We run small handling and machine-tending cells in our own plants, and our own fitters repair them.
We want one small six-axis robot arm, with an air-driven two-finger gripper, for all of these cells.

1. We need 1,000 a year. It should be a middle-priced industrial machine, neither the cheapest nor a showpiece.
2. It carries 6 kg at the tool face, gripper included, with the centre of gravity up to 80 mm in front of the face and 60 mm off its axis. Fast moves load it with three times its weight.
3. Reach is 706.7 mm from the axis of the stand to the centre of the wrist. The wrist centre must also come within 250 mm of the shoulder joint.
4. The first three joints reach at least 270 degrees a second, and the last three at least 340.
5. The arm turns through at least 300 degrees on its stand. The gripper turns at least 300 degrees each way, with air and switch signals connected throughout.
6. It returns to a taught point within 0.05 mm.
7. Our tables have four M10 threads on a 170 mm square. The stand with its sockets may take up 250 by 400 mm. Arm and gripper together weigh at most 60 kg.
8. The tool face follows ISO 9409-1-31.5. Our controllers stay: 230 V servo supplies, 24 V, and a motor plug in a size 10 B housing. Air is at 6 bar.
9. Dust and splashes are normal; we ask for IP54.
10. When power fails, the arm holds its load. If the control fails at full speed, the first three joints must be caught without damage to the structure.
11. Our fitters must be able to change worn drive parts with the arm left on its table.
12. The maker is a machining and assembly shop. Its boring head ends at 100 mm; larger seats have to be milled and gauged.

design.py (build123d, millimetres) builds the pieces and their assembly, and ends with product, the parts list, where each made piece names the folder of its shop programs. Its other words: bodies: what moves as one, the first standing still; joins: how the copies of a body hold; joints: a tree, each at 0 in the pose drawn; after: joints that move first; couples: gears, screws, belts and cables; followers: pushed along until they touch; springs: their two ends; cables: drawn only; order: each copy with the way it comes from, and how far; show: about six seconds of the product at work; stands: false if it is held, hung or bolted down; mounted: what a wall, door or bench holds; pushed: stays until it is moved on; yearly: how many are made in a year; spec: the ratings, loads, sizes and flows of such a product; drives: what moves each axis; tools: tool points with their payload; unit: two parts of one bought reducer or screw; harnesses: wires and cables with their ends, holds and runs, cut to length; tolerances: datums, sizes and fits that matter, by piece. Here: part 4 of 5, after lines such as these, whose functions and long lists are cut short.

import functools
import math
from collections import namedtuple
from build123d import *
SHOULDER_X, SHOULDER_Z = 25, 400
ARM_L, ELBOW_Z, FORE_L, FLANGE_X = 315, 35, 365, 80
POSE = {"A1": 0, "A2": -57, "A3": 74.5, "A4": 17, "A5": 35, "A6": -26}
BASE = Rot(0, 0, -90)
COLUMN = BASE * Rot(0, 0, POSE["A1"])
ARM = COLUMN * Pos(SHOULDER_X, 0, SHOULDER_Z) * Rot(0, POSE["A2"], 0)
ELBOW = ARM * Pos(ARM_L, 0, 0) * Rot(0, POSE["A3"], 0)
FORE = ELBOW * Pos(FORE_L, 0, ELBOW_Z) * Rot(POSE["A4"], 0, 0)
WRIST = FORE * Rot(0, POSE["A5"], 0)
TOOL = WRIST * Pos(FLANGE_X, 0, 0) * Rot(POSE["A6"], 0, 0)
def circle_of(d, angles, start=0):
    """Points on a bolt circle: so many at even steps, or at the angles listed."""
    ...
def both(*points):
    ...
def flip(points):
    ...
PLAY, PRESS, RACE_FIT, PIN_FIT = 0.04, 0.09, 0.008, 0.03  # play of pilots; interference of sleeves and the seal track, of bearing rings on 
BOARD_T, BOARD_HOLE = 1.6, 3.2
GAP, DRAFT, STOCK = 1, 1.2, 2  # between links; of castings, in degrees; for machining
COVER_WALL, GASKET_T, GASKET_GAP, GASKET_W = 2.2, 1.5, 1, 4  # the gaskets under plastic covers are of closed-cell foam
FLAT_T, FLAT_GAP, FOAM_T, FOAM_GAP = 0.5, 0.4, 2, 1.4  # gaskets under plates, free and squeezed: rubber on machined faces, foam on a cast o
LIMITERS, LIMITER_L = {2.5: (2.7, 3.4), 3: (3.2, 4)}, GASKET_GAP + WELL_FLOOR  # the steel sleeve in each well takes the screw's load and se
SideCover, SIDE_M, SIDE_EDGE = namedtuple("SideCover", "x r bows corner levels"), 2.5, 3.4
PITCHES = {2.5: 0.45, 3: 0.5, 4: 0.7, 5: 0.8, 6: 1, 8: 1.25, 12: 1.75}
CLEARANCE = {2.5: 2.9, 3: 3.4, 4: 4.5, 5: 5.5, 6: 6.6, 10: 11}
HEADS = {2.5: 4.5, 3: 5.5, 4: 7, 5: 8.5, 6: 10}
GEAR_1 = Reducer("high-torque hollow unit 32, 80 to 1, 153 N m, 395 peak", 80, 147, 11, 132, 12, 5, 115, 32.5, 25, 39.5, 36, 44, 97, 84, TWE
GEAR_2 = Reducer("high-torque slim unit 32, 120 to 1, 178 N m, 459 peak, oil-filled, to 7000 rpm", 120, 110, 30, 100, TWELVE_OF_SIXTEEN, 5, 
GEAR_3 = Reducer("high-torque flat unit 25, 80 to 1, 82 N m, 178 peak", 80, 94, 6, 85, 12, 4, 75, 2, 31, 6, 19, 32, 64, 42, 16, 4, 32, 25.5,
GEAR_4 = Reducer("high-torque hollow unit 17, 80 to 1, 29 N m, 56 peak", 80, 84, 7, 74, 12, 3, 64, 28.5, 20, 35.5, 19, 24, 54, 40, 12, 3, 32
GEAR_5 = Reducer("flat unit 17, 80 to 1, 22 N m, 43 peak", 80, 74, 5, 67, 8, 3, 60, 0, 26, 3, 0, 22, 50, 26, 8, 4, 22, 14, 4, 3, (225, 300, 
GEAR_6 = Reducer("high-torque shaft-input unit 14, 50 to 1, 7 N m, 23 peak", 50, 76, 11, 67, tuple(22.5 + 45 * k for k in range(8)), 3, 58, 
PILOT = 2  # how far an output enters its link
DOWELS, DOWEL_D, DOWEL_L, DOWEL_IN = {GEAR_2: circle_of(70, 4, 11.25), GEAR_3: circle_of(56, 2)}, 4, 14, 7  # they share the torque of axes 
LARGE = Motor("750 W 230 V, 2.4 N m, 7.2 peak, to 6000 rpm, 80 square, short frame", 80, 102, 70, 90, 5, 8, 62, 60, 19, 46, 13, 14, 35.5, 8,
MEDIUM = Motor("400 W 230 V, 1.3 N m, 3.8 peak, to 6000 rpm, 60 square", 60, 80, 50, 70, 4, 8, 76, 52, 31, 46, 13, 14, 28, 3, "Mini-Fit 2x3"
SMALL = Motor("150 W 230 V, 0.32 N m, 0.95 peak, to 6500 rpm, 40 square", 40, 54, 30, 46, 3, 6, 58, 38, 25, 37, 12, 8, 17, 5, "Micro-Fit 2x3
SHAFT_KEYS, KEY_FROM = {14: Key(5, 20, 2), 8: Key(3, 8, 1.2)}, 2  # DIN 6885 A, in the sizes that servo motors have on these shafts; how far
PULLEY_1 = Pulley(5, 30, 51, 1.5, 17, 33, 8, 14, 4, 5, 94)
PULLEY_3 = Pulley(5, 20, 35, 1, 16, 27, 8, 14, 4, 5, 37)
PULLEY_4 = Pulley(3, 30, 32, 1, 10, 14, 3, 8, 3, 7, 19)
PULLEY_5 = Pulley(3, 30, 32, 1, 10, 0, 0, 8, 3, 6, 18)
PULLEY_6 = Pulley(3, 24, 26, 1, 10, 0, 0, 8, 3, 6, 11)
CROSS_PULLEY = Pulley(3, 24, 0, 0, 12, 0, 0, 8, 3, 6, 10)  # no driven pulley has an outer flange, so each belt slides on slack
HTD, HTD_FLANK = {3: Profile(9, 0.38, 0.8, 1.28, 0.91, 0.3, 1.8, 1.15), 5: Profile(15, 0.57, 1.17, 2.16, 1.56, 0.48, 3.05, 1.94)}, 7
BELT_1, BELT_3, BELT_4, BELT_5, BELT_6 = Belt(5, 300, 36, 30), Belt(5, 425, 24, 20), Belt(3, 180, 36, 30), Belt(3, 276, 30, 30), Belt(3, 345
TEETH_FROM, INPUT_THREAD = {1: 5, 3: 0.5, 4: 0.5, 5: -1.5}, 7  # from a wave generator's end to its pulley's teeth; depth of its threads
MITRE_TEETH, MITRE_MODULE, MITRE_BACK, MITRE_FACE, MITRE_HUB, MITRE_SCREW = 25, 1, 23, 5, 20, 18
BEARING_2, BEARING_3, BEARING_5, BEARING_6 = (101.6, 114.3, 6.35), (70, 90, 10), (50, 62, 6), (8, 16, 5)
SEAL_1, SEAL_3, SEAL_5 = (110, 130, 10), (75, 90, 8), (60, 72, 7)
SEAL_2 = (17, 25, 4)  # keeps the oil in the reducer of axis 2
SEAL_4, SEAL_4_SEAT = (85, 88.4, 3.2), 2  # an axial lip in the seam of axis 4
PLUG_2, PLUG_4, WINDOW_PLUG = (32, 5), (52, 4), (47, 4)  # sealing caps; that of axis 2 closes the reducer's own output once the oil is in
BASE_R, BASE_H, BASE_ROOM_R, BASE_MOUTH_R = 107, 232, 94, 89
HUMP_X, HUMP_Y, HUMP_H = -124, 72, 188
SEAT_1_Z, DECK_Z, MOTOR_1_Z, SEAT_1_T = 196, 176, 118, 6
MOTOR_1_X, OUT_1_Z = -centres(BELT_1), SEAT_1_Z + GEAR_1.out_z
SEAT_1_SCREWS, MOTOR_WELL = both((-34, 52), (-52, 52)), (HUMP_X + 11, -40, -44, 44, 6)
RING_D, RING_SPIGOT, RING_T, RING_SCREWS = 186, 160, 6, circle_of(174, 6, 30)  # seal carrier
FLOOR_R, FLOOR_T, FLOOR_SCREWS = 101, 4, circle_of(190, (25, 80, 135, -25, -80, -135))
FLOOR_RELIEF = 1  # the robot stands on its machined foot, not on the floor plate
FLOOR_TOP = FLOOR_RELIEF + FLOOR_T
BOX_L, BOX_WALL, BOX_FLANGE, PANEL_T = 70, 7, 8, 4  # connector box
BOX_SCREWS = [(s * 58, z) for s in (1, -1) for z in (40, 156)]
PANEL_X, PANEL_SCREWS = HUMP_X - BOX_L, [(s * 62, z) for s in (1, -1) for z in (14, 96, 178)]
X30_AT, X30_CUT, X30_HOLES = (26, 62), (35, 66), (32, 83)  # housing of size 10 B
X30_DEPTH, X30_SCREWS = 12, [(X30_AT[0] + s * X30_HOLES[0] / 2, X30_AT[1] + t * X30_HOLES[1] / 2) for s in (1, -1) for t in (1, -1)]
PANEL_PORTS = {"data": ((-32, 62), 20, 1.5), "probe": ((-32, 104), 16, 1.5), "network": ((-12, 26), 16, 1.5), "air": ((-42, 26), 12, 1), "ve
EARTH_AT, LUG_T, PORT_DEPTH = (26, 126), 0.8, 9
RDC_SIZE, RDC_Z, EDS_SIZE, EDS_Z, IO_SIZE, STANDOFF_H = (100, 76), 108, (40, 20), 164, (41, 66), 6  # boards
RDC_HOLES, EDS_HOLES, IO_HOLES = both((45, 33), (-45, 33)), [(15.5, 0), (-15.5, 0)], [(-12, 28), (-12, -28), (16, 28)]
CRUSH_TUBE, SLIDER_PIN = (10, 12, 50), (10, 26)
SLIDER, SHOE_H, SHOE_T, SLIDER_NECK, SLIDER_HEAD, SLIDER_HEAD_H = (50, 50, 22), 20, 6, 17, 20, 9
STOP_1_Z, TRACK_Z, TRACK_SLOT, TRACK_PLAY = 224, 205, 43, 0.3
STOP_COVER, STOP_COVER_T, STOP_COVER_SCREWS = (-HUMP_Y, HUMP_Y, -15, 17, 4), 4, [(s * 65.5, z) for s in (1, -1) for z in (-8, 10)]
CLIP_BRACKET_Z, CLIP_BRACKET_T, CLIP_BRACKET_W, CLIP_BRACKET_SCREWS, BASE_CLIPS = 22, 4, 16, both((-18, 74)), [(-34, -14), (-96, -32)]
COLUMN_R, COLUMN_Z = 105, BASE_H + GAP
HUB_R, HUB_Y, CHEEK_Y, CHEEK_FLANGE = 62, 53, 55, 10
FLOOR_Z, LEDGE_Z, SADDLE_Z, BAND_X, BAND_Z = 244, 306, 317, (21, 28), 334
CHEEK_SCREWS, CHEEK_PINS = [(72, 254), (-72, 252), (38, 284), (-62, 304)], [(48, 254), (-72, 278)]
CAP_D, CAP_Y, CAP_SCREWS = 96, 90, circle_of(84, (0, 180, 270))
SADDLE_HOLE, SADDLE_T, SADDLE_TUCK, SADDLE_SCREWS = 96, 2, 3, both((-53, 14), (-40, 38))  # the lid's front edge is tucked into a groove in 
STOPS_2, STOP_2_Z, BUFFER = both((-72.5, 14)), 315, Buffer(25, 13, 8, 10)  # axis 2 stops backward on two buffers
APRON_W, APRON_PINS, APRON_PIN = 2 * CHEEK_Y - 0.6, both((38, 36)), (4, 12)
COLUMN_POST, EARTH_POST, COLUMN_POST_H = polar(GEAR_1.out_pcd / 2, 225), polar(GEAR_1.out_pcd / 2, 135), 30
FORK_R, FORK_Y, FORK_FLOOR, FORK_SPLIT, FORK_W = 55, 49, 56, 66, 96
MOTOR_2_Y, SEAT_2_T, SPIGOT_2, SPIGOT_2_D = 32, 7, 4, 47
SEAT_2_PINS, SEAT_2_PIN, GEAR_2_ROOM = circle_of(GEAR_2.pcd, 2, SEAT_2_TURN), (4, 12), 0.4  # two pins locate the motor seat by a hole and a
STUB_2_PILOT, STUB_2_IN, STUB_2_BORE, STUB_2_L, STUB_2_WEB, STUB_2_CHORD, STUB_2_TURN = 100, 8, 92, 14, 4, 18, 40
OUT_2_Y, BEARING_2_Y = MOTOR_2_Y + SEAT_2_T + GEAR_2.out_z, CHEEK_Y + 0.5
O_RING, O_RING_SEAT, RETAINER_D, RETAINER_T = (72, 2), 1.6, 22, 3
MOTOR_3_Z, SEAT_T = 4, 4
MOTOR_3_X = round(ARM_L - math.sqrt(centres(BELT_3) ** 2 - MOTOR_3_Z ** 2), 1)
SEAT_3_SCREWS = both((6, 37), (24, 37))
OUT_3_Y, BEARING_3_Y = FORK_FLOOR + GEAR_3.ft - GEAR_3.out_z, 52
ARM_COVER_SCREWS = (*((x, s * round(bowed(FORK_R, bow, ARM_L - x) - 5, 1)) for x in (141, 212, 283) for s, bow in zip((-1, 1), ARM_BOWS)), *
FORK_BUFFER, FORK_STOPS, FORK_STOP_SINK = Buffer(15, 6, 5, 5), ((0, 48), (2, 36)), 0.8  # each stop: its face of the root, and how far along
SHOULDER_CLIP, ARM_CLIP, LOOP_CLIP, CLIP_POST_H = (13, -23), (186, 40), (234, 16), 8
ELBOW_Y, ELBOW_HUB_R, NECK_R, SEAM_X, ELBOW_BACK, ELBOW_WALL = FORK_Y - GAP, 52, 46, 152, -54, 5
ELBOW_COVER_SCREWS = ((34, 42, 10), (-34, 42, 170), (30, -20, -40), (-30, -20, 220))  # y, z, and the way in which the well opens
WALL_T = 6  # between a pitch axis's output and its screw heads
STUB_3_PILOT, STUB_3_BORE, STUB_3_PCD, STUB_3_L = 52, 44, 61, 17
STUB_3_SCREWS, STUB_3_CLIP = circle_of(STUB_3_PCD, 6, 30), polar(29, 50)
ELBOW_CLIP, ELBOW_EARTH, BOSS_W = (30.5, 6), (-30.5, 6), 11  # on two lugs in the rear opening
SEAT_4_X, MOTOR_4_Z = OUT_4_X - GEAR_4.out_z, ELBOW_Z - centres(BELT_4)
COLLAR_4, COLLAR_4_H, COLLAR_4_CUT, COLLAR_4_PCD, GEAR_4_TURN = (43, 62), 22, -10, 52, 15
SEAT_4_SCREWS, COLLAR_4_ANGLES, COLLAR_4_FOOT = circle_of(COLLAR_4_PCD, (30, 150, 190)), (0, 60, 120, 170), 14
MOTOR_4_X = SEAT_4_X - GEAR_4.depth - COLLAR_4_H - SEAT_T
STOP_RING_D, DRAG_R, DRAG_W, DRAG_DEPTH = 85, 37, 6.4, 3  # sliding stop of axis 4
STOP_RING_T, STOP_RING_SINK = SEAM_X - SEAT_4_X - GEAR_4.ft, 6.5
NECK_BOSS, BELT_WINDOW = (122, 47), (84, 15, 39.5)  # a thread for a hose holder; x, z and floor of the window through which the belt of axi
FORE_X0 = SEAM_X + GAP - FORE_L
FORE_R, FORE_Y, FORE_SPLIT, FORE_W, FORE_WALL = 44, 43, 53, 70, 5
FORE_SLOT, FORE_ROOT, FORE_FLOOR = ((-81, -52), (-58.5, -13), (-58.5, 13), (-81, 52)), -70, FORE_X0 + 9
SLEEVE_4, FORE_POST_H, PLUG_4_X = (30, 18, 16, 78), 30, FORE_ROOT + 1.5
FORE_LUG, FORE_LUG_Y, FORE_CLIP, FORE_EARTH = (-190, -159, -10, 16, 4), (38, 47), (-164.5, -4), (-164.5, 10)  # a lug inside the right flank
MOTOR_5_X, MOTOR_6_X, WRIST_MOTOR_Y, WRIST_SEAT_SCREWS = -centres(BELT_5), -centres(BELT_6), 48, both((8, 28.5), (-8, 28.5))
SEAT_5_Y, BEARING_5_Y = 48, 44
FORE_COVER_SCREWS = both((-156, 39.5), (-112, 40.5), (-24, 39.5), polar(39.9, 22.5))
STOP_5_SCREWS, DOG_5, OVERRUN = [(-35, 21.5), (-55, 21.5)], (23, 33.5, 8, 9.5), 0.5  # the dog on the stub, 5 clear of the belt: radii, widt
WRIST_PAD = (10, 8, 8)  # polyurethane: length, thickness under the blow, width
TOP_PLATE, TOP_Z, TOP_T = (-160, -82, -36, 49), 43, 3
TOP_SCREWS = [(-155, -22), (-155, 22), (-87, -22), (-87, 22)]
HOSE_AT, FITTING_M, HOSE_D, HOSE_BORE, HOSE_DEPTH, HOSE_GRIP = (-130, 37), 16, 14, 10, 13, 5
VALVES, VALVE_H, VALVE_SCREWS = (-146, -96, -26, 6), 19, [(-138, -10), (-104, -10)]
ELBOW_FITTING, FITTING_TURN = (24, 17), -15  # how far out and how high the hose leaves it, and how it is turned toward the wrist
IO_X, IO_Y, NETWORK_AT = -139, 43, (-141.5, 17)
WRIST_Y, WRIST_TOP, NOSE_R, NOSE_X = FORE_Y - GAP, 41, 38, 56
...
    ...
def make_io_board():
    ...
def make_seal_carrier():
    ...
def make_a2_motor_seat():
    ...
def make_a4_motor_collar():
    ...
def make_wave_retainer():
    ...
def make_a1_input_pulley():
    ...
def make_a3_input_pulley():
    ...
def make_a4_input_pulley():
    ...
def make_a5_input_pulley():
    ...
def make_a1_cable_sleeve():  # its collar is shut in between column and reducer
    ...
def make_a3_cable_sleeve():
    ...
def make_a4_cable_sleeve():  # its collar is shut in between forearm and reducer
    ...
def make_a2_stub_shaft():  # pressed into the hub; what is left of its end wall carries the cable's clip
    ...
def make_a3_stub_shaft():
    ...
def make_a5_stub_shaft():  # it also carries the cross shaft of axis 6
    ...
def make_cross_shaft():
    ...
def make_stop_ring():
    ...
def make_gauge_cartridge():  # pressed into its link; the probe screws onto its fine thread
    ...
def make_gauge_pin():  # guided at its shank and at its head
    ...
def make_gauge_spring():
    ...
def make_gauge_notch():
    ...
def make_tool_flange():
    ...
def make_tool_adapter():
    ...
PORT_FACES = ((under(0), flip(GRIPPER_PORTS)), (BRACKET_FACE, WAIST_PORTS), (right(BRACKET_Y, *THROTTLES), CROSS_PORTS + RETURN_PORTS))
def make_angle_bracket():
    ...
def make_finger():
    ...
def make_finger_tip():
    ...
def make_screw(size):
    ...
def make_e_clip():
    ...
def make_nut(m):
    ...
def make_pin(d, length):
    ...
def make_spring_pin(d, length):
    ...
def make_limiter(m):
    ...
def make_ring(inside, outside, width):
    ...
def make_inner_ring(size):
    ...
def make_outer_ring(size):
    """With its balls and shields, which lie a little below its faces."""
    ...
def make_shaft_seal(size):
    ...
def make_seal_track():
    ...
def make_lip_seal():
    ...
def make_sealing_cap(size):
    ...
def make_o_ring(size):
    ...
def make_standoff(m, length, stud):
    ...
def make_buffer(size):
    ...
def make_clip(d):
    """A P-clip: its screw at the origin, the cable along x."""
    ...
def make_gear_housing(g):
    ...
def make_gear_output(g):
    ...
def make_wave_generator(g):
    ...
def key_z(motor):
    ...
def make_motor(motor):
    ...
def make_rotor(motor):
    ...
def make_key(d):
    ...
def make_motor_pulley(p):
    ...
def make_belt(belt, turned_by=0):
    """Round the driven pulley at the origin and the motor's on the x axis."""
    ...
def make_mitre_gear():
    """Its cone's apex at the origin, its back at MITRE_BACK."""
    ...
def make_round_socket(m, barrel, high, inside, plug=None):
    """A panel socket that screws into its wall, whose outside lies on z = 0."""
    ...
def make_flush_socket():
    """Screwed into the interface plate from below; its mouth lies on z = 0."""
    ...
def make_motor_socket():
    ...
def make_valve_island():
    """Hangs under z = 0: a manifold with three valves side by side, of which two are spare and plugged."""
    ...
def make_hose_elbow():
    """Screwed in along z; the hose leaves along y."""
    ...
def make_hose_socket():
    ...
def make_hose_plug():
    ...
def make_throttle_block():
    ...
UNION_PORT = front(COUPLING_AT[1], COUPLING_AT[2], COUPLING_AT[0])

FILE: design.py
def make_union_housing():
    end, (eye, wire) = UNION_T - GAP, UNION_EYE
    with BuildPart() as housing:
        turned([(UNION_D - 2, GAP), (UNION_D, GAP + 1), (UNION_D, end - 4), (UNION_D - 6, end)], [(UNION_CORE + 0.1, GAP), (UNION_CORE + 0.1, end)])
        add(slab(Plane.XY, oblong(*BRUSH_BOX).rotate(Axis.Z, BRUSH_TURN), 2 * GAP + 0.5, end - 5))
        add([slab(Plane.XY, outline(UNION_ARM, 2), 11, end - 0.5), rod(UNION_PORT, 18, -15, 0)])
        with Locations(Plane((UNION_D / 2 + eye / 4, 8, UNION_T / 2 - 2), (1, 0, 0), (0, 1, 1))):
            Torus(eye / 2, wire / 2)
        with BuildPart(mode=Mode.SUBTRACT):
            drilled(under(0), flip([TORQUE_PIN_AT]), TORQUE_PIN[0] + 0.3, 14)
            drilled(UNION_PORT, [(0, 0)], COUPLING_THREAD[0], COUPLING_THREAD[1] + 2)
    return housing.part


def make_union_rotor():
    back, nose = FLANGE_BORE - PLAY, UNION_PILOT - PLAY
    with BuildPart() as rotor:
        turned([(back, -PILOT), (back, 0), (UNION_CORE, 0), (UNION_CORE, UNION_T), (nose, UNION_T), (nose, UNION_T + 2.5), (nose - 1, UNION_T + 3)])
        with BuildPart(mode=Mode.SUBTRACT):
            drilled(top(UNION_T), UNION_SCREWS, CLEARANCE[4], UNION_T, (7.6, UNION_T - UNION_FOOT))
            drilled(top(UNION_T), BRACKET_SCREWS, 4, 11)
            drilled(top(UNION_T), [(-x, y) for x, y in WAIST_PORTS], PORT_BORE, 5)
    return rotor.part


def jaw_section(play=0):
    half = [(10 + play, -0.5), (10 + play, 4 - play), (13 + play, 4 - play), (13 + play, 10 + play)]
    return outline(half + [(-x, z) for x, z in half[::-1]])


def make_gripper():
    with BuildPart() as gripper:
        for (x, y, high), z in ((GRIPPER_BODY, 0), (GRIPPER_GUIDE, -GRIPPER_BODY[2])):
            with BuildSketch(top(z)):
                RectangleRounded(x, y, 2)
            extrude(amount=-high)
        with BuildPart(mode=Mode.SUBTRACT):
            add(slab(right(0, 0, JAW_Z), jaw_section(0.04), -40, 40))
            drilled(top(0), GRIPPER_SCREWS, 4, 11)
            drilled(top(0), GRIPPER_PORTS, PORT_BORE, 5)
            drilled(front(GRIPPER_BODY[0] / 2), [(12, -13), (-12, -13)], 5, 4)
            drilled(front(GRIPPER_GUIDE[0] / 2), [(0, JAW_Z + 10)], 4, 2)
    return gripper.part


def make_jaw():
    with BuildPart() as jaw:
        extrude(right(-JAW_Y) * jaw_section(), 13, both=True)
        with BuildPart(mode=Mode.SUBTRACT):
            drilled(under(-0.5), flip(JAW_SCREWS), 3, 6)
    return jaw.part


# ================================================================ where the drives and fittings sit
def on(frame, plane, turn=0):
    return frame * plane.location * Rot(0, 0, turn)


def spread(frame, plane, points):
    return [on(frame, at(plane, p[:2])) for p in points]


def facing(place, start, end):
    """The place, turned about its z until its x runs as from one axis to the other."""
    axis, run = place.z_axis.direction, end.position - start.position
    return Plane(place.position, run - axis * run.dot(axis), axis).location


LINKS = {"base": BASE, "column": COLUMN, "arm": ARM, "elbow": ELBOW, "forearm": FORE, "wrist": WRIST, "flange": TOOL}
GEARS = dict(enumerate((GEAR_1, GEAR_2, GEAR_3, GEAR_4, GEAR_5, GEAR_6), 1))
MOTORS = dict(enumerate((LARGE, LARGE, MEDIUM, SMALL, SMALL, SMALL), 1))
BELTS = {1: BELT_1, 3: BELT_3, 4: BELT_4, 5: BELT_5, 6: BELT_6}
PULLEYS = {1: PULLEY_1, 3: PULLEY_3, 4: PULLEY_4, 5: PULLEY_5, 6: PULLEY_6}
GEAR_AT = {1: on(BASE, top(SEAT_1_Z)), 2: on(ARM, left(MOTOR_2_Y + SEAT_2_T)), 3: on(ARM, right(-FORK_FLOOR - GEAR_3.ft, ARM_L)), 4: on(ELBOW, front(SEAT_4_X, 0, ELBOW_Z), GEAR_4_TURN),
           5: on(FORE, right(-SEAT_5_Y - GEAR_5.ft)), 6: on(WRIST, front(NOSE_X))}
OUTPUT_AT = {k: GEAR_AT[k] * Rot(0, 0, a) for k, a in enumerate((POSE["A1"], 0, -POSE["A3"], POSE["A4"] - GEAR_4_TURN, -POSE["A5"], POSE["A6"]), 1)}
SEAT_AT = {1: on(BASE, top(MOTOR_1_Z, MOTOR_1_X)), 2: on(ARM, left(MOTOR_2_Y)), 3: on(ARM, left(FORK_FLOOR, MOTOR_3_X, MOTOR_3_Z)), 4: on(ELBOW, front(MOTOR_4_X, 0, MOTOR_4_Z)),
           5: on(FORE, left(WRIST_MOTOR_Y, MOTOR_5_X)), 6: on(FORE, right(WRIST_MOTOR_Y, MOTOR_6_X))}
MOTOR_AT = {k: SEAT_AT[k] * Rot(0, 0, a) for k, a in enumerate((180, -90, 180, 90, 90, -90), 1)}
CROSS_AT, MITRE_AT = on(WRIST, right(0), 180), on(WRIST, front(0), 180)
INPUT_AT = {k: facing(on(GEAR_AT[k], under(-GEARS[k].in_z)), GEAR_AT[k], SEAT_AT[k]) for k in TEETH_FROM}
BELT_AT = {k: on(INPUT_AT[k], top(z + HTD[BELTS[k].pitch].width / 2)) for k, z in TEETH_FROM.items()}
BELT_AT[6] = on(CROSS_AT, top(WRIST_MOTOR_Y + SMALL.shoulder + PULLEY_6.hub + PULLEY_6.flange + PULLEY_6.face / 2), POSE["A5"])
ROTOR_AT = {2: SEAT_AT[2], **{k: facing(SEAT_AT[k], BELT_AT[k], SEAT_AT[k]) * Rot(0, 0, b.length // b.pitch % 2 * 180 / b.motor) for k, b in BELTS.items()}}
ROTOR_AT[6] *= Rot(0, 0, -POSE["A5"])
WAVE_AT = {2: GEAR_AT[2], 6: on(MITRE_AT, top(NOSE_X)), **{k: on(place, under(-GEARS[k].in_z)) for k, place in INPUT_AT.items()}}
PULLEY_AT = {"cross": on(CROSS_AT, top(WRIST_MOTOR_Y + SMALL.shoulder)), **{k: on(ROTOR_AT[k], top(MOTORS[k].shoulder)) for k in BELTS}}
BEARING_AT = {2: on(ARM, right(BEARING_2_Y)), 3: on(ELBOW, right(BEARING_3_Y)), 5: on(WRIST, right(BEARING_5_Y))}
STUB_AT = {2: on(ARM, right(HUB_Y), STUB_2_TURN), 3: on(ELBOW, right(ELBOW_Y)), 5: on(WRIST, right(WRIST_Y))}
RETAINER_AT, STOP_RING_AT = on(SEAT_AT[2], top(LARGE.length + 0.5)), on(GEAR_AT[4], top(GEAR_4.ft), -GEAR_4_TURN)
PANEL, FLANGE, OTHER_SIDE = on(BASE, rear(PANEL_X - PANEL_T)), on(TOOL, front(0)), FORE * Rot(180, 0, 0)
UNION_AT = on(WRIST, front(FLANGE_X + ADAPTER_T))
PORT_AT = {name: on(PANEL, top(0, *place)) for name, (place, _, _) in PANEL_PORTS.items()}
RDC_AT, EDS_AT, IO_AT = on(BASE, rear(HUMP_X - STANDOFF_H, 0, RDC_Z)), on(BASE, rear(HUMP_X - STANDOFF_H, 0, EDS_Z)), on(FORE, left(IO_Y + STANDOFF_H, IO_X))
BOARDS = ((RDC_AT, RDC_HOLES), (EDS_AT, EDS_HOLES), (IO_AT, IO_HOLES))
FITTING_AT, SOCKET_AT = on(FORE, top(TOP_Z + TOP_T, *HOSE_AT), FITTING_TURN), on(UNION_AT, UNION_PORT, 35)
PLUG_AT, THROTTLE_AT = SOCKET_AT * Pos(0, 0, COUPLING_L), on(GRIP, right(BRACKET_Y, *THROTTLES))
ARM_PORT_AT, JAW_AT = on(FORE, top(TOP_Z + TOP_T, *NETWORK_AT)), [on(GRIP, top(JAW_Z), a) for a in (0, 180)]
OUTPUT_1_SCREWS = circle_of(GEAR_1.out_pcd, GEAR_1.out_n)
GAUGE_LINKS, NOTCH_LINKS = dict(enumerate(("column", "arm", "arm", "elbow", "wrist"), 1)), dict(enumerate(("base", "column", "elbow", "forearm", "forearm"), 1))
GAUGE_AT, NOTCH_AT = ({k: on(LINKS[link], seats[k]) for k, link in links.items()} for links, seats in ((GAUGE_LINKS, GAUGE_SEATS), (NOTCH_LINKS, NOTCH_SEATS)))
STOP_1_AT = on(BASE, rear(HUMP_X, 0, TRACK_Z))
STOPS_5 = [on(FORE, right(FORE_SPLIT)), on(FORE, left(-FORE_SPLIT - WRIST_PAD[2]))]
TUBES_AT = on(STOP_1_AT, front(0, 0, (SHOE_T - SLIDER[2]) / 2 - TRACK_PLAY))
SMALL_KEYS = [*(on(ROTOR_AT[k], key_seat(SMALL.shaft, key_z(SMALL))) for k in (4, 5, 6)), *(on(CROSS_AT, key_seat(BEARING_6[0], z)) for z in CROSS_KEYS), on(MITRE_AT, key_seat(BEARING_6[0], MITRE_SCREW))]
BONDS = {"column": on(COLUMN, top(FLOOR_Z + COLUMN_POST_H, *EARTH_POST), -110), "elbow": on(ELBOW, at(rear(ELBOW_BACK), ELBOW_EARTH), -50), "forearm": on(FORE, right(FORE_LUG_Y[1], *FORE_EARTH), 90)}
CLIP_POSTS = [on(ARM, right(FORK_SPLIT, *LOOP_CLIP)), on(STUB_AT[3], top(STUB_3_L, *STUB_3_CLIP), 130)]
FORE_POST_AT = on(FORE, left(-FORE_LUG_Y[0], *FORE_CLIP), 45)
# The clips in the cable's order: copy, size, link, place.
CLIPS = {"inlet": ("Cable clip-1", CLIP_D, "base", on(BASE, under(CLIP_BRACKET_Z, *BASE_CLIPS[1]), 180)),
         "base": ("Cable clip-2", CLIP_D, "base", on(BASE, under(CLIP_BRACKET_Z, *BASE_CLIPS[0]), 170)),
         "column": ("Cable clip-3", CLIP_D, "column", on(COLUMN, top(FLOOR_Z + COLUMN_POST_H, *COLUMN_POST), -120)),
         "shoulder": ("Cable clip-4", CLIP_D, "arm", on(STUB_AT[2], top(STUB_2_L, *SHOULDER_CLIP))),
         "arm": ("Arm clip-1", ARM_CLIP_D, "arm", on(ARM, right(FORK_FLOOR + STOCK, *ARM_CLIP), 165)),
         "loop": ("Arm clip-2", ARM_CLIP_D, "arm", on(CLIP_POSTS[0], top(CLIP_POST_H))),
         "stub": ("Arm clip-3", ARM_CLIP_D, "elbow", on(CLIP_POSTS[1], top(CLIP_POST_H))),
         "elbow": ("Wrist clip-1", WRIST_CLIP_D, "elbow", on(ELBOW, at(rear(ELBOW_BACK), ELBOW_CLIP), 95)),
         "forearm": ("Wrist clip-2", WRIST_CLIP_D, "forearm", on(FORE_POST_AT, top(FORE_POST_H)))}

# The covers: copy, link, length of their screws, and the places of the screws' heads.
COVERS = {"right cap": ("Right shoulder cap-1", "column", 8, spread(COLUMN, right(CAP_Y + LIMITER_L, SHOULDER_X, SHOULDER_Z), CAP_SCREWS)),
          "left cap": ("Left shoulder cap-1", "column", 8, spread(COLUMN, left(CAP_Y + LIMITER_L, SHOULDER_X, SHOULDER_Z), flip(CAP_SCREWS))),
          "right arm cover": ("Right arm cover-1", "arm", 10, spread(ARM, right(FORK_SPLIT + LIMITER_L), ARM_COVER_SCREWS)),
          "left arm cover": ("Left arm cover-1", "arm", 10, spread(ARM, left(FORK_SPLIT + LIMITER_L), flip(ARM_COVER_SCREWS))),
          "elbow cover": ("Elbow cover-1", "elbow", 10, spread(ELBOW, rear(ELBOW_BACK - LIMITER_L), ELBOW_COVER_SCREWS)),
          "right belt cover": ("Belt cover-1", "forearm", 8, spread(FORE, right(FORE_SPLIT + LIMITER_L), FORE_COVER_SCREWS)),
          "left belt cover": ("Belt cover-2", "forearm", 8, spread(OTHER_SIDE, right(FORE_SPLIT + LIMITER_L), FORE_COVER_SCREWS))}
COVER_THREADS, LIMITER_NAMES = {job: SIDE_M if link in ("arm", "forearm") else 3 for job, (_, link, _, _) in COVERS.items()}, {3: "Limiter", SIDE_M: "Small limiter"}


# ================================================================ screws, by what they hold: size, body, places
def cap(m, length):
    return f"ISO4762 M{m}x{length}"


def washer_screw(m, length):
    return f"ISO10644 M{m}x{length}"


def flange_screws(k, link, length, lift=0):
    g = GEARS[k]
    return cap(g.m, length), link, spread(GEAR_AT[k], under(0) if k in (3, 5) else top(g.ft + lift), circle_of(g.pcd, g.n))


def output_screws(k, link, length, wall):
    g = GEARS[k]
    return cap(g.out_m, length), link, spread(OUTPUT_AT[k], top(g.out_z + wall), circle_of(g.out_pcd, g.out_n))


def pulley_screws(k, length, sunk=0):
    g = GEARS[k]
    return cap(g.in_m, length), f"A{k} input", spread(INPUT_AT[k], top(TEETH_FROM[k] + HTD[BELTS[k].pitch].width - sunk), circle_of(g.in_pcd, g.in_n))


def set_screw(place, link, shaft, z, m):
    """It bears on the key, and holds the hub along the shaft only."""
    return f"ISO4026 M{m}x{m + 1}", link, [on(place, front(shaft / 2 + SHAFT_KEYS[shaft].out + m + 1, 0, z))]


MOTOR_LINKS, HEADS_BY_STANDARD = dict(enumerate(("base", "arm", "arm", "elbow", "forearm", "forearm"), 1)), {"ISO4762": "Cap", "ISO7380": "Button", "ISO10642": "Countersunk", "ISO4026": "Set", "ISO10644": "Washer"}
SCREWS = {
    **{f"A{k} motor": (cap(m.m, 2 * m.m + 4), MOTOR_LINKS[k], spread(SEAT_AT[k], under(-m.flange), circle_of(m.pcd, 4, 45))) for k, m in MOTORS.items()},
    **{f"A{k} motor pulley": set_screw(PULLEY_AT[k], f"A{k} rotor", p.bore, p.screw_z, p.m) for k, p in PULLEYS.items()},
    **{job: (cap(COVER_THREADS[job], length), link, places) for job, (_, link, length, places) in COVERS.items()},
    **{f"{name} clip": (cap(4, 10 if name in ("column", "arm", "elbow", "forearm") else 6), link, [on(place, top(2 * CLIP_T))]) for name, (_, _, link, place) in CLIPS.items()},
    **{f"{link} earth": (cap(4, 8), link, [on(place, top(LUG_T + EARTH_WASHER[2]))]) for link, place in BONDS.items()},
    "A1 flange": flange_screws(1, "base", 20),
    "A1 output": output_screws(1, "column", 30, FLOOR_Z - OUT_1_Z),
    "A1 pulley": pulley_screws(1, 25),
    "A1 seat": (washer_screw(6, 18), "base", spread(BASE, under(MOTOR_1_Z), SEAT_1_SCREWS)),
    "A1 stop": (cap(4, 12), "base", spread(STOP_1_AT, top(STOP_COVER_T), STOP_COVER_SCREWS)),
    "clip bracket": (cap(6, 16), "base", spread(BASE, under(CLIP_BRACKET_Z), CLIP_BRACKET_SCREWS)),
    "seal carrier": ("ISO10642 M4x12", "base", spread(BASE, top(BASE_H), RING_SCREWS)),
    "floor plate": ("ISO10642 M4x12", "base", spread(BASE, under(FLOOR_RELIEF), FLOOR_SCREWS)),
    "connector box": (cap(5, 16), "base", spread(BASE, rear(HUMP_X - BOX_FLANGE), BOX_SCREWS)),
    "connector plate": (cap(4, 12), "base", spread(PANEL, top(0), PANEL_SCREWS)),
    "motor socket": (cap(4, 8), "base", spread(PANEL, top(4), X30_SCREWS)),
    "earth": (cap(4, 12), "base", spread(PANEL, top(0), [EARTH_AT])),
    "base boards": (cap(3, 5), "base", [p for frame, holes in BOARDS[:2] for p in spread(frame, top(BOARD_T), holes)]),
    "access holes": ("ISO4026 M12x12", "column", spread(COLUMN, top(LEDGE_Z - 0.5), OUTPUT_1_SCREWS[:3])),
    "saddle lid": ("ISO7380 M3x8", "column", spread(COLUMN, top(SADDLE_Z + FOAM_GAP + SADDLE_T), SADDLE_SCREWS)),
    "cheek": (cap(5, 20), "column", spread(COLUMN, right(CHEEK_Y + CHEEK_FLANGE), CHEEK_SCREWS)),
    "A2 flange": flange_screws(2, "arm", 45),
    "A2 output": output_screws(2, "column", 16, CAP_Y - OUT_2_Y),
    "A2 retainer": (cap(5, 12), "A2 rotor", [on(RETAINER_AT, top(RETAINER_T))]),
    "A3 flange": flange_screws(3, "arm", 12),
    "A3 output": output_screws(3, "elbow", 12, WALL_T),
    "A3 pulley": pulley_screws(3, 20),
    "A3 seat": (washer_screw(4, 12), "arm", spread(SEAT_AT[3], top(SEAT_T), SEAT_3_SCREWS)),
    "A3 stub": (cap(4, 20), "elbow", spread(STUB_AT[3], top(STUB_3_L - 4), STUB_3_SCREWS)),
    "A4 flange": flange_screws(4, "elbow", 16, STOP_RING_T - STOP_RING_SINK),
    "A4 output": output_screws(4, "forearm", 12, FORE_FLOOR - FORE_X0 - PILOT),
    "A4 pulley": pulley_screws(4, 14),
    "A4 collar": (cap(3, 20), "elbow", spread(GEAR_AT[4], under(-GEAR_4.depth - COLLAR_4_FOOT), flip(circle_of(COLLAR_4_PCD, COLLAR_4_ANGLES, -GEAR_4_TURN)))),
    "A4 seat": (washer_screw(4, 12), "elbow", spread(ELBOW, rear(MOTOR_4_X, 0, ELBOW_Z), [(-y, z) for y, z in SEAT_4_SCREWS])),
    "A5 flange": flange_screws(5, "forearm", 10),
    "A5 output": output_screws(5, "wrist", 12, WALL_T),
    "A5 pulley": pulley_screws(5, 10, 3),
    "A5 seat": (washer_screw(4, 12), "forearm", spread(SEAT_AT[5], top(SEAT_T), WRIST_SEAT_SCREWS)),
    "A5 stub": (cap(3, 12), "wrist", spread(STUB_AT[5], top(STUB_5_L - 3.5), circle_of(STUB_5_PCD, 6, 30))),
    "A5 stop": ("ISO7380 M6x16", "forearm", spread(STOPS_5[0], top(WRIST_PAD[2]), both(*STOP_5_SCREWS))),
    "A6 seat": (washer_screw(4, 12), "forearm", spread(SEAT_AT[6], top(SEAT_T), WRIST_SEAT_SCREWS)),
    "cross pulley": set_screw(PULLEY_AT["cross"], "cross shaft", BEARING_6[0], CROSS_PULLEY.screw_z, CROSS_PULLEY.m),
    "cross mitre": set_screw(CROSS_AT, "cross shaft", BEARING_6[0], MITRE_SCREW, 3),
    "A6 mitre": set_screw(MITRE_AT, "A6 input", BEARING_6[0], MITRE_SCREW, 3),
    "A6 flange": flange_screws(6, "wrist", 14, -3),
    "A6 output": output_screws(6, "flange", 8, FLANGE_T - FLANGE_BOSS - 2),
    "arm board": (cap(3, 5), "forearm", spread(IO_AT, top(BOARD_T), IO_HOLES)),
    "interface plate": ("ISO10642 M3x8", "forearm", spread(FORE, top(TOP_Z + TOP_T), TOP_SCREWS)),
    "valve island": ("ISO10642 M3x8", "forearm", spread(FORE, top(TOP_Z + TOP_T), VALVE_SCREWS)),
    "wrist lid": ("ISO10642 M3x8", "wrist", spread(WRIST, top(LID_TOP), LID_SCREWS)),
    "adapter": (cap(5, 10), "flange", spread(FLANGE, top(ADAPTER_T - 5), circle_of(FLANGE_PCD, 4, 45))),
    "feed-through": (cap(4, 16), "flange", spread(FLANGE, top(ADAPTER_T + UNION_FOOT), UNION_SCREWS)),
    "bracket": (cap(4, 16), "flange", spread(FLANGE, top(ADAPTER_T + UNION_T + BRACKET_T), BRACKET_SCREWS)),
    "gripper": (cap(4, 25), "flange", spread(GRIP, top(BRACKET_LEDGE), GRIPPER_SCREWS)),
    "throttle block": (cap(3, 8), "flange", spread(THROTTLE_AT, top(3), THROTTLE_SCREWS)),
    "left finger": (cap(3, 12), "left jaw", spread(JAW_AT[0], under(FINGER[-1][1] + 4.5), flip(JAW_SCREWS))),
    "right finger": (cap(3, 12), "right jaw", spread(JAW_AT[1], under(FINGER[-1][1] + 4.5), flip(JAW_SCREWS))),
}


def places_of(size):
    return [place for s, _, places in SCREWS.values() if s == size for place in places]


if __name__ == "__main__":
    belt_cover, belt_gasket, arm_gasket, box_gasket, cap_gasket = make_belt_cover(), make_belt_gasket(), make_arm_gasket(), make_box_gasket(), make_cap_gasket()
    wrist_seat, buffer, jaw, finger, outer_688 = make_wrist_motor_seat(), make_buffer(BUFFER), make_jaw(), make_finger(), make_outer_ring(BEARING_6)
    gauge, gauge_pin, gauge_spring, gauge_clip, notch = make_gauge_cartridge(), make_gauge_pin(), make_gauge_spring(), make_e_clip(), make_gauge_notch()
    tube, fork_buffer, finger_tip, wrist_pad, stop_block = make_a1_crush_tube(), make_buffer(FORK_BUFFER), make_finger_tip(), make_a5_stop_pad(), make_a5_stop_block()
    squeeze, nip = (GASKET_T - GASKET_GAP) / 2, (FLAT_T - FLAT_GAP) / 2
    assembly = Compound(children=[
        BASE * make_base(),  # Base-1
        on(BASE, top(FLOOR_RELIEF)) * make_floor_plate(),  # Floor plate-1
        on(BASE, top(FLOOR_TOP - nip)) * make_floor_gasket(),  # Floor gasket-1
        on(BASE, top(CLIP_BRACKET_Z)) * make_clip_bracket(),  # Clip bracket-1
        on(STOP_1_AT, top(-SLIDER[2] / 2 - TRACK_PLAY, 0, (SLIDER[1] - SHOE_H) / 2)) * make_a1_stop_slider(),  # A1 stop slider-1
        on(TUBES_AT, top(-SLIDER_PIN[1] / 2)) * make_spring_pin(*SLIDER_PIN),  # Slider pin-1
        *[on(TUBES_AT, side) * tube for side in (top(SLIDER_NECK / 2), under(-SLIDER_NECK / 2))],  # A1 crush tube
        STOP_1_AT * make_a1_stop_cover(),  # A1 stop cover-1
        *[on(BASE, rear(x + nip)) * box_gasket for x in (HUMP_X, PANEL_X + FLAT_GAP)],  # Box gasket
        BASE * make_connector_box(),  # Connector box-1
        on(BASE, rear(PANEL_X)) * make_connector_plate(),  # Connector plate-1
        on(PANEL, top(0, *X30_AT)) * make_motor_socket(),  # Motor socket-1
        PORT_AT["data"] * make_round_socket(20, 17, 16, PORT_DEPTH),  # Data socket-1
        PORT_AT["probe"] * make_round_socket(16, 12, 13, PORT_DEPTH),  # Probe socket-1
        PORT_AT["network"] * make_round_socket(16, 12, 13, PORT_DEPTH, "JST SH 5"),  # Network socket-1
        PORT_AT["air"] * make_round_socket(12, 10, 14, PORT_DEPTH),  # Air inlet-1
        PORT_AT["vent"] * make_round_socket(12, 10, 6, PORT_DEPTH),  # Exhaust silencer-1
        on(PANEL, under(-PANEL_T - LUG_T, *EARTH_AT)) * make_nut(4),  # Earth nut-1
        RDC_AT * make_resolver_board(),  # Resolver board-1
        EDS_AT * make_memory_board(),  # Memory board-1
        on(BASE, top(BASE_H - 2 * RING_T)) * make_seal_carrier(),  # Seal carrier-1
        on(BASE, top(BASE_H - SEAL_1[2])) * make_shaft_seal(SEAL_1),  # A1 seal-1
        GEAR_AT[1] * make_gear_housing(GEAR_1),  # A1 reducer-1
        OUTPUT_AT[1] * make_gear_output(GEAR_1),  # A1 reducer output-1
        WAVE_AT[1] * make_wave_generator(GEAR_1),  # A1 wave generator-1
        INPUT_AT[1] * make_a1_input_pulley(),  # A1 input pulley-1
        BELT_AT[1] * make_belt(BELT_1),  # A1 belt-1
        PULLEY_AT[1] * make_motor_pulley(PULLEY_1),  # A1 motor pulley-1
        SEAT_AT[1] * make_a1_motor_seat(),  # A1 motor seat-1
        COLUMN * make_column(),  # Column-1
        on(COLUMN, under(COLUMN_Z)) * make_seal_track(),  # A1 seal track-1
        COLUMN * make_column_cheek(),  # Column cheek-1
        *[place * make_pin(6, 16) for place in spread(COLUMN, right(CHEEK_Y - 8), CHEEK_PINS)],  # Cheek pin
        on(COLUMN, top(FLOOR_Z)) * make_a1_cable_sleeve(),  # A1 cable sleeve-1
        *[place * make_standoff(4, COLUMN_POST_H, 8) for place in spread(COLUMN, top(FLOOR_Z), (COLUMN_POST, EARTH_POST))],  # Column post
        on(COLUMN, top(SADDLE_Z + FOAM_GAP)) * make_saddle_lid(),  # Saddle lid-1
        on(COLUMN, top(SADDLE_Z - (FOAM_T - FOAM_GAP) / 2)) * make_saddle_gasket(),  # Saddle gasket-1
        *[place * make_pin(*APRON_PIN) for place in spread(COLUMN, top(LEDGE_Z - APRON_PIN[1] / 2), APRON_PINS)],  # Apron pin
        COLUMN * make_column_apron(),  # Column apron-1
        *[on(COLUMN, right(y - squeeze, SHOULDER_X, SHOULDER_Z)) * cap_gasket for y in (CAP_Y, -CAP_Y - GASKET_GAP)],  # Cap gasket
        *[place * make_pin(DOWEL_D + RACE_FIT, DOWEL_L) for k in (2, 3) for place in spread(OUTPUT_AT[k], top(GEARS[k].out_z - DOWEL_IN), DOWELS[GEARS[k]])],  # Output dowel
        COLUMN * make_right_shoulder_cap(),  # Right shoulder cap-1
        COLUMN * make_left_shoulder_cap(),  # Left shoulder cap-1
        on(ARM, left(OUT_2_Y + SPIGOT_2 - PLUG_2[1])) * make_sealing_cap(PLUG_2),  # A2 sealing cap-1
        GEAR_AT[2] * make_gear_housing(GEAR_2),  # A2 reducer-1
        OUTPUT_AT[2] * make_gear_output(GEAR_2),  # A2 reducer output-1
        WAVE_AT[2] * make_wave_generator(GEAR_2),  # A2 wave generator-1
        RETAINER_AT * make_wave_retainer(),  # Wave retainer-1
        SEAT_AT[2] * make_a2_motor_seat(),  # A2 motor seat-1
        on(SEAT_AT[2], top(SEAT_2_T - O_RING_SEAT / 2)) * make_o_ring(O_RING),  # A2 O-ring-1
        on(GEAR_AT[2], under(0)) * make_shaft_seal(SEAL_2),  # A2 seal-1
        *[place * make_pin(*SEAT_2_PIN) for place in spread(SEAT_AT[2], top(-SEAT_2_PIN[1] / 2), SEAT_2_PINS)],  # Seat pin
        STUB_AT[2] * make_a2_stub_shaft(),  # A2 stub shaft-1
        BEARING_AT[2] * make_inner_ring(BEARING_2),  # A2 bearing inner ring-1
        BEARING_AT[2] * make_outer_ring(BEARING_2),  # A2 bearing outer ring-1
        ARM * make_upper_arm(),  # Upper arm-1
        ARM * make_right_arm_cover(),  # Right arm cover-1
        ARM * make_left_arm_cover(),  # Left arm cover-1
        *[on(ARM, right(y - squeeze)) * arm_gasket for y in (FORK_SPLIT, -FORK_SPLIT - GASKET_GAP)],  # Arm gasket
        GEAR_AT[3] * make_gear_housing(GEAR_3),  # A3 reducer-1
        OUTPUT_AT[3] * make_gear_output(GEAR_3),  # A3 reducer output-1
        WAVE_AT[3] * make_wave_generator(GEAR_3),  # A3 wave generator-1
        INPUT_AT[3] * make_a3_input_pulley(),  # A3 input pulley-1
        BELT_AT[3] * make_belt(BELT_3),  # A3 belt-1
        PULLEY_AT[3] * make_motor_pulley(PULLEY_3),  # A3 motor pulley-1
        SEAT_AT[3] * make_a3_motor_seat(),  # A3 motor seat-1
        on(ELBOW, left(ELBOW_Y - SEAL_3[2] - 0.5)) * make_shaft_seal(SEAL_3),  # A3 seal-1
        BEARING_AT[3] * make_inner_ring(BEARING_3),  # A3 bearing inner ring-1
        BEARING_AT[3] * make_outer_ring(BEARING_3),  # A3 bearing outer ring-1
        STUB_AT[3] * make_a3_stub_shaft(),  # A3 stub shaft-1
        on(STUB_AT[3], top(STUB_3_L)) * make_a3_cable_sleeve(),  # A3 cable sleeve-1
        *[on(ARM, fork_stop(*stop)) * fork_buffer for stop in FORK_STOPS],  # Fork buffer
        ELBOW * make_elbow_housing(),  # Elbow housing-1
        ELBOW * make_elbow_cover(),  # Elbow cover-1
        on(ELBOW, rear(ELBOW_BACK + squeeze)) * make_elbow_gasket(),  # Elbow gasket-1
        GEAR_AT[4] * make_gear_housing(GEAR_4),  # A4 reducer-1
        OUTPUT_AT[4] * make_gear_output(GEAR_4),  # A4 reducer output-1
        WAVE_AT[4] * make_wave_generator(GEAR_4),  # A4 wave generator-1
        INPUT_AT[4] * make_a4_input_pulley(),  # A4 input pulley-1
        BELT_AT[4] * make_belt(BELT_4),  # A4 belt-1
        PULLEY_AT[4] * make_motor_pulley(PULLEY_4),  # A4 motor pulley-1
        on(ELBOW, right(BELT_WINDOW[2], *BELT_WINDOW[:2])) * make_sealing_cap(WINDOW_PLUG),  # Belt window cap-1
        on(ELBOW, front(SEAM_X - SEAL_4_SEAT, 0, ELBOW_Z)) * make_lip_seal(),  # A4 seal-1
        SEAT_AT[4] * make_a4_motor_seat(),  # A4 motor seat-1
        on(ELBOW, front(MOTOR_4_X + SEAT_T, 0, ELBOW_Z)) * make_a4_motor_collar(),  # A4 motor collar-1
        STOP_RING_AT * make_stop_ring(),  # Stop ring-1
        on(FORE, front(FORE_X0 - GAP / 2 - DRAG_DEPTH)) * make_drag_stop(),  # Drag stop-1
        FORE * make_forearm(),  # Forearm-1
        on(FORE, front(FORE_FLOOR)) * make_a4_cable_sleeve(),  # A4 cable sleeve-1
        FORE_POST_AT * make_standoff(4, FORE_POST_H, 8),  # Forearm tie post-1
        on(FORE, front(PLUG_4_X)) * make_sealing_cap(PLUG_4),  # Forearm sealing cap-1
        *[side * belt_cover for side in (FORE, OTHER_SIDE)],  # Belt cover
        *[on(side, right(FORE_SPLIT - squeeze)) * belt_gasket for side in (FORE, OTHER_SIDE)],  # Belt gasket
        on(FORE, top(TOP_Z)) * make_interface_plate(),  # Interface plate-1

        on(FORE, top(TOP_Z - FLAT_GAP - nip)) * make_interface_gasket(),  # Interface gasket-1
        on(FORE, top(TOP_Z)) * make_valve_island(),  # Valve island-1
        IO_AT * make_io_board(),  # IO board-1
        ARM_PORT_AT * make_flush_socket(),  # Arm network socket-1
        FITTING_AT * make_hose_elbow(),  # Hose elbow-1
        *[SEAT_AT[k] * wrist_seat for k in (5, 6)],  # Wrist motor seat
        PULLEY_AT[5] * make_motor_pulley(PULLEY_5),  # A5 motor pulley-1
        PULLEY_AT[6] * make_motor_pulley(PULLEY_6),  # A6 motor pulley-1
        PULLEY_AT["cross"] * make_motor_pulley(CROSS_PULLEY),  # Cross pulley-1
        BELT_AT[5] * make_belt(BELT_5),  # A5 belt-1
        BELT_AT[6] * make_belt(BELT_6, POSE["A5"]),  # A6 belt-1
        GEAR_AT[5] * make_gear_housing(GEAR_5),  # A5 reducer-1
        OUTPUT_AT[5] * make_gear_output(GEAR_5),  # A5 reducer output-1
        WAVE_AT[5] * make_wave_generator(GEAR_5),  # A5 wave generator-1
        INPUT_AT[5] * make_a5_input_pulley(),  # A5 input pulley-1
        WRIST * make_wrist_body(),  # Wrist body-1
        on(WRIST, top(LID_TOP - LID_T)) * make_wrist_lid(),  # Wrist lid-1
        on(WRIST, top(LID_TOP - LID_T - FLAT_GAP - nip)) * make_wrist_gasket(),  # Wrist gasket-1
        on(WRIST, left(WRIST_Y - SEAL_5[2] - 0.5)) * make_shaft_seal(SEAL_5),  # A5 seal-1
        BEARING_AT[5] * make_inner_ring(BEARING_5),  # A5 bearing inner ring-1
        BEARING_AT[5] * make_outer_ring(BEARING_5),  # A5 bearing outer ring-1
        STUB_AT[5] * make_a5_stub_shaft(),  # A5 stub shaft-1
        *[place * stop_block for place in STOPS_5],  # A5 stop block
        *[on(place, pad_plane()) * Pos(-WRIST_PAD[0] / 2, WRIST_PAD[1] / 2, WRIST_PAD[2] / 2) * wrist_pad for place in STOPS_5],  # A5 stop pad
        CROSS_AT * make_cross_shaft(),  # Cross shaft-1
        *[on(CROSS_AT, top(z)) * make_inner_ring(BEARING_6) for z in CROSS_BEARINGS],  # Cross bearing inner ring
        *[on(CROSS_AT, top(z)) * outer_688 for z in CROSS_BEARINGS],  # Cross bearing outer ring
        *[on(CROSS_AT, top(z)) * make_ring(BEARING_6[0], SHIM_D, SHIM_T) for z in (MITRE_BACK, CROSS_BEARINGS[1] + BEARING_6[2])],  # Shim
        on(CROSS_AT, top(CROSS_BEARINGS[0] + BEARING_6[2])) * make_ring(BEARING_6[0], SHIM_D, SPACER_L),  # Bearing spacer-1
        *[place * make_mitre_gear() for place in (CROSS_AT, MITRE_AT)],  # Mitre gear
        GEAR_AT[6] * make_gear_housing(GEAR_6),  # A6 reducer-1
        OUTPUT_AT[6] * make_gear_output(GEAR_6),  # A6 reducer output-1
        WAVE_AT[6] * make_wave_generator(GEAR_6),  # A6 wave generator-1
        FLANGE * make_tool_flange(),  # Tool flange-1
        on(FLANGE, top(-5.5, 0, FLANGE_PCD / 2)) * make_pin(5, 12),  # Flange pin-1
        FLANGE * make_tool_adapter(),  # Tool adapter-1
        UNION_AT * make_union_housing(),  # Rotary union housing-1
        on(FLANGE, top(ADAPTER_T)) * make_union_rotor(),  # Rotary union rotor-1
        on(GEAR_AT[6], top(GEAR_6.ft - TORQUE_PIN_IN, *TORQUE_PIN_AT)) * make_pin(TORQUE_PIN[0] + RACE_FIT, TORQUE_PIN[1]),  # Torque pin-1
        GRIP * make_angle_bracket(),  # Angle bracket-1
        *[place * make_o_ring(PORT_RING) for side, ports in PORT_FACES for place in spread(GRIP, side.offset(-PORT_SEAT[1] / 2), ports)],  # Port O-ring
        SOCKET_AT * make_hose_socket(),  # Hose socket-1
        PLUG_AT * make_hose_plug(),  # Hose plug-1
        THROTTLE_AT * make_throttle_block(),  # Throttle block-1
        GRIP * make_gripper(),  # Gripper-1
        *[place * jaw for place in JAW_AT],  # Gripper jaw
        *[on(place, top(-0.5)) * finger for place in JAW_AT],  # Finger
        *[on(on(place, top(-0.5)), TIP_AT) * finger_tip for place in JAW_AT],  # Finger tip
        *[MOTOR_AT[k] * make_motor(LARGE) for k in (1, 2)],  # Large motor
        *[ROTOR_AT[k] * make_rotor(LARGE) for k in (1, 2)],  # Large motor rotor
        *[on(ROTOR_AT[k], key_seat(LARGE.shaft, key_z(MOTORS[k]))) * make_key(LARGE.shaft) for k in (1, 2, 3)],  # Key
        *[place * make_key(SMALL.shaft) for place in SMALL_KEYS],  # Small key
        MOTOR_AT[3] * make_motor(MEDIUM),  # Medium motor-1
        ROTOR_AT[3] * make_rotor(MEDIUM),  # Medium motor rotor-1
        *[MOTOR_AT[k] * make_motor(SMALL) for k in (4, 5, 6)],  # Small motor
        *[ROTOR_AT[k] * make_rotor(SMALL) for k in (4, 5, 6)],  # Small motor rotor
        *[place * gauge for place in GAUGE_AT.values()],  # Gauge cartridge
        *[place * gauge_pin for place in GAUGE_AT.values()],  # Gauge pin
        *[on(place, top(GAUGE_FLOOR)) * gauge_spring for place in GAUGE_AT.values()],  # Gauge spring
        *[on(place, top(-GAUGE_L - GAUGE_CLIP[2])) * gauge_clip for place in GAUGE_AT.values()],  # Gauge clip
        *[place * notch for place in NOTCH_AT.values()],  # Gauge notch
        *[place * buffer for place in spread(COLUMN, top(STOP_2_Z), STOPS_2)],  # Buffer
        *[place * make_clip(CLIP_D) for _, d, _, place in CLIPS.values() if d == CLIP_D],  # Cable clip
        *[place * make_clip(ARM_CLIP_D) for _, d, _, place in CLIPS.values() if d == ARM_CLIP_D],  # Arm clip
        *[place * make_clip(WRIST_CLIP_D) for _, d, _, place in CLIPS.values() if d == WRIST_CLIP_D],  # Wrist clip
        *[place * make_standoff(4, CLIP_POST_H, 8) for place in CLIP_POSTS],  # Clip post
        *[on(place, top(LUG_T)) * make_ring(*EARTH_WASHER) for place in BONDS.values()],  # Earth washer
        *[place * make_limiter(m) for job, m in COVER_THREADS.items() if m != SIDE_M for place in COVERS[job][3]],  # Limiter
        *[place * make_limiter(m) for job, m in COVER_THREADS.items() if m == SIDE_M for place in COVERS[job][3]],  # Small limiter
        *[place * make_standoff(3, STANDOFF_H, 6) for frame, holes in BOARDS for place in spread(frame, top(-STANDOFF_H), holes)],  # Board standoff
        *[place * make_screw("ISO7380 M3x8") for place in places_of("ISO7380 M3x8")],  # Button screw M3x8
        *[place * make_screw("ISO7380 M6x16") for place in places_of("ISO7380 M6x16")],  # Button screw M6x16
        *[place * make_screw("ISO4762 M2.5x8") for place in places_of("ISO4762 M2.5x8")],  # Cap screw M2.5x8
        *[place * make_screw("ISO4762 M2.5x10") for place in places_of("ISO4762 M2.5x10")],  # Cap screw M2.5x10
        *[place * make_screw("ISO4762 M3x5") for place in places_of("ISO4762 M3x5")],  # Cap screw M3x5
        *[place * make_screw("ISO4762 M3x8") for place in places_of("ISO4762 M3x8")],  # Cap screw M3x8
        *[place * make_screw("ISO4762 M3x10") for place in places_of("ISO4762 M3x10")],  # Cap screw M3x10
        *[place * make_screw("ISO4762 M3x12") for place in places_of("ISO4762 M3x12")],  # Cap screw M3x12
        *[place * make_screw("ISO4762 M3x14") for place in places_of("ISO4762 M3x14")],  # Cap screw M3x14
        *[place * make_screw("ISO4762 M3x16") for place in places_of("ISO4762 M3x16")],  # Cap screw M3x16
        *[place * make_screw("ISO4762 M3x20") for place in places_of("ISO4762 M3x20")],  # Cap screw M3x20
        *[place * make_screw("ISO4762 M4x6") for place in places_of("ISO4762 M4x6")],  # Cap screw M4x6
        *[place * make_screw("ISO4762 M4x8") for place in places_of("ISO4762 M4x8")],  # Cap screw M4x8
        *[place * make_screw("ISO4762 M4x10") for place in places_of("ISO4762 M4x10")],  # Cap screw M4x10
        *[place * make_screw("ISO4762 M4x12") for place in places_of("ISO4762 M4x12")],  # Cap screw M4x12
        *[place * make_screw("ISO4762 M4x16") for place in places_of("ISO4762 M4x16")],  # Cap screw M4x16
        *[place * make_screw("ISO4762 M4x20") for place in places_of("ISO4762 M4x20")],  # Cap screw M4x20
        *[place * make_screw("ISO4762 M4x25") for place in places_of("ISO4762 M4x25")],  # Cap screw M4x25
        *[place * make_screw("ISO4762 M5x10") for place in places_of("ISO4762 M5x10")],  # Cap screw M5x10
        *[place * make_screw("ISO4762 M5x12") for place in places_of("ISO4762 M5x12")],  # Cap screw M5x12
        *[place * make_screw("ISO4762 M5x14") for place in places_of("ISO4762 M5x14")],  # Cap screw M5x14
        *[place * make_screw("ISO4762 M5x16") for place in places_of("ISO4762 M5x16")],  # Cap screw M5x16
        *[place * make_screw("ISO4762 M5x20") for place in places_of("ISO4762 M5x20")],  # Cap screw M5x20
        *[place * make_screw("ISO4762 M5x30") for place in places_of("ISO4762 M5x30")],  # Cap screw M5x30
        *[place * make_screw("ISO4762 M5x45") for place in places_of("ISO4762 M5x45")],  # Cap screw M5x45
        *[place * make_screw("ISO4762 M6x16") for place in places_of("ISO4762 M6x16")],  # Cap screw M6x16
        *[place * make_screw("ISO10642 M3x8") for place in places_of("ISO10642 M3x8")],  # Countersunk screw M3x8
        *[place * make_screw("ISO10642 M4x12") for place in places_of("ISO10642 M4x12")],  # Countersunk screw M4x12
        *[place * make_screw("ISO4026 M3x4") for place in places_of("ISO4026 M3x4")],  # Set screw M3x4
        *[place * make_screw("ISO4026 M4x5") for place in places_of("ISO4026 M4x5")],  # Set screw M4x5
        *[place * make_screw("ISO4026 M12x12") for place in places_of("ISO4026 M12x12")],  # Set screw M12x12
        *[place * make_screw("ISO10644 M4x12") for place in places_of("ISO10644 M4x12")],  # Washer screw M4x12
        *[place * make_screw("ISO10644 M6x18") for place in places_of("ISO10644 M6x18")],  # Washer screw M6x18
    ])


# ================================================================ the product
def point(frame, *p):
    return [round(v, 3) for v in (frame * Pos(*p or (0, 0, 0))).position]


def way(frame, *v):
    return [round(v, 6) for v in (frame * Pos(*v or (0, 0, 1))).position - frame.position]


def named(text):
    """Copies from a list in words: "Base" is Base-1, "Key-2" itself, "Shim-1..2" both."""
    out = []
    for item in text.split(", "):
        name, _, numbers = item.rpartition("-") if item[-1].isdigit() else (item, "", "1")
        out += [f"{name}-{k}" for k in range(int(numbers.split("..")[0]), int(numbers.split("..")[-1]) + 1)]
    return out


def screw_name(size):
    return f"{HEADS_BY_STANDARD[size.split()[0]]} screw {size.split()[1]}"


def screws_of(job):
    size, _, places = SCREWS[job]
    before = sum(len(SCREWS[j][2]) for j in list(SCREWS)[:list(SCREWS).index(job)] if SCREWS[j][0] == size)
    return named(f"{screw_name(size)}-{before + 1}..{before + len(places)}")


def made(names, material, finish, **more):
    return {name: {"folder": name.lower().replace(" ", "_"), "material": material, "finish": finish, **more} for name in names.split(", ")}


def bought(name, grams, material="steel", finish="steel", threads=(), **more):
    return {"bought": name, "grams": grams, "material": material, "finish": finish, **({"threads": list(threads)} if threads else {}), **more}


def threads(plane, points, m, depth, male=False, pitch=None):
    return [{"male": male, "d": m, "pitch": pitch or PITCHES[m], "from": point(plane.location, *p, 0), "to": point(plane.location, *p, -depth)} for p in points]


def stud(m, length, pitch=None):
    return threads(top(0), [(0, 0)], m, length, True, pitch)


def standoff(m, length, male):
    return bought(f"male-female hexagon standoff M{m} x {length} + {male}, {HEADS[m]} across flats, steel", round(HEADS[m] ** 2 * length / 160, 1), finish="zinc steel",
                  threads=stud(m, male) + threads(top(length), [(0, 0)], m, min(length - 2, 10)))


def reducer(k):
    g, name = GEARS[k], "strain wave reducer with crossed roller bearing, " + GEARS[k].name
    return {f"A{k} reducer": bought(name, g.grams[0], finish="blackened steel" if k == 6 else "steel", threads=threads(under(-g.depth), flip(circle_of(COLLAR_4_PCD, COLLAR_4_ANGLES, -GEAR_4_TURN)), 3, 8) if k == 4 else ()),
            f"A{k} reducer output": bought(name, g.grams[1], threads=threads(top(g.out_z), circle_of(g.out_pcd, g.out_n), g.out_m, 2 * g.out_m)),
            f"A{k} wave generator": bought(name, g.grams[2], threads=threads(under(-g.in_z), circle_of(g.in_pcd, g.in_n), g.in_m, INPUT_THREAD))}


def servo(size, motor):
    name = "AC servo motor with 24 V brake, resolver and temperature sensor, " + motor.name
    return {f"{size} motor": bought(name, motor.grams[0], finish="black paint"),
            f"{size} motor rotor": bought(name, motor.grams[1], threads=threads(top(motor.length), [(0, 0)], 5, 11) if motor is LARGE else ())}
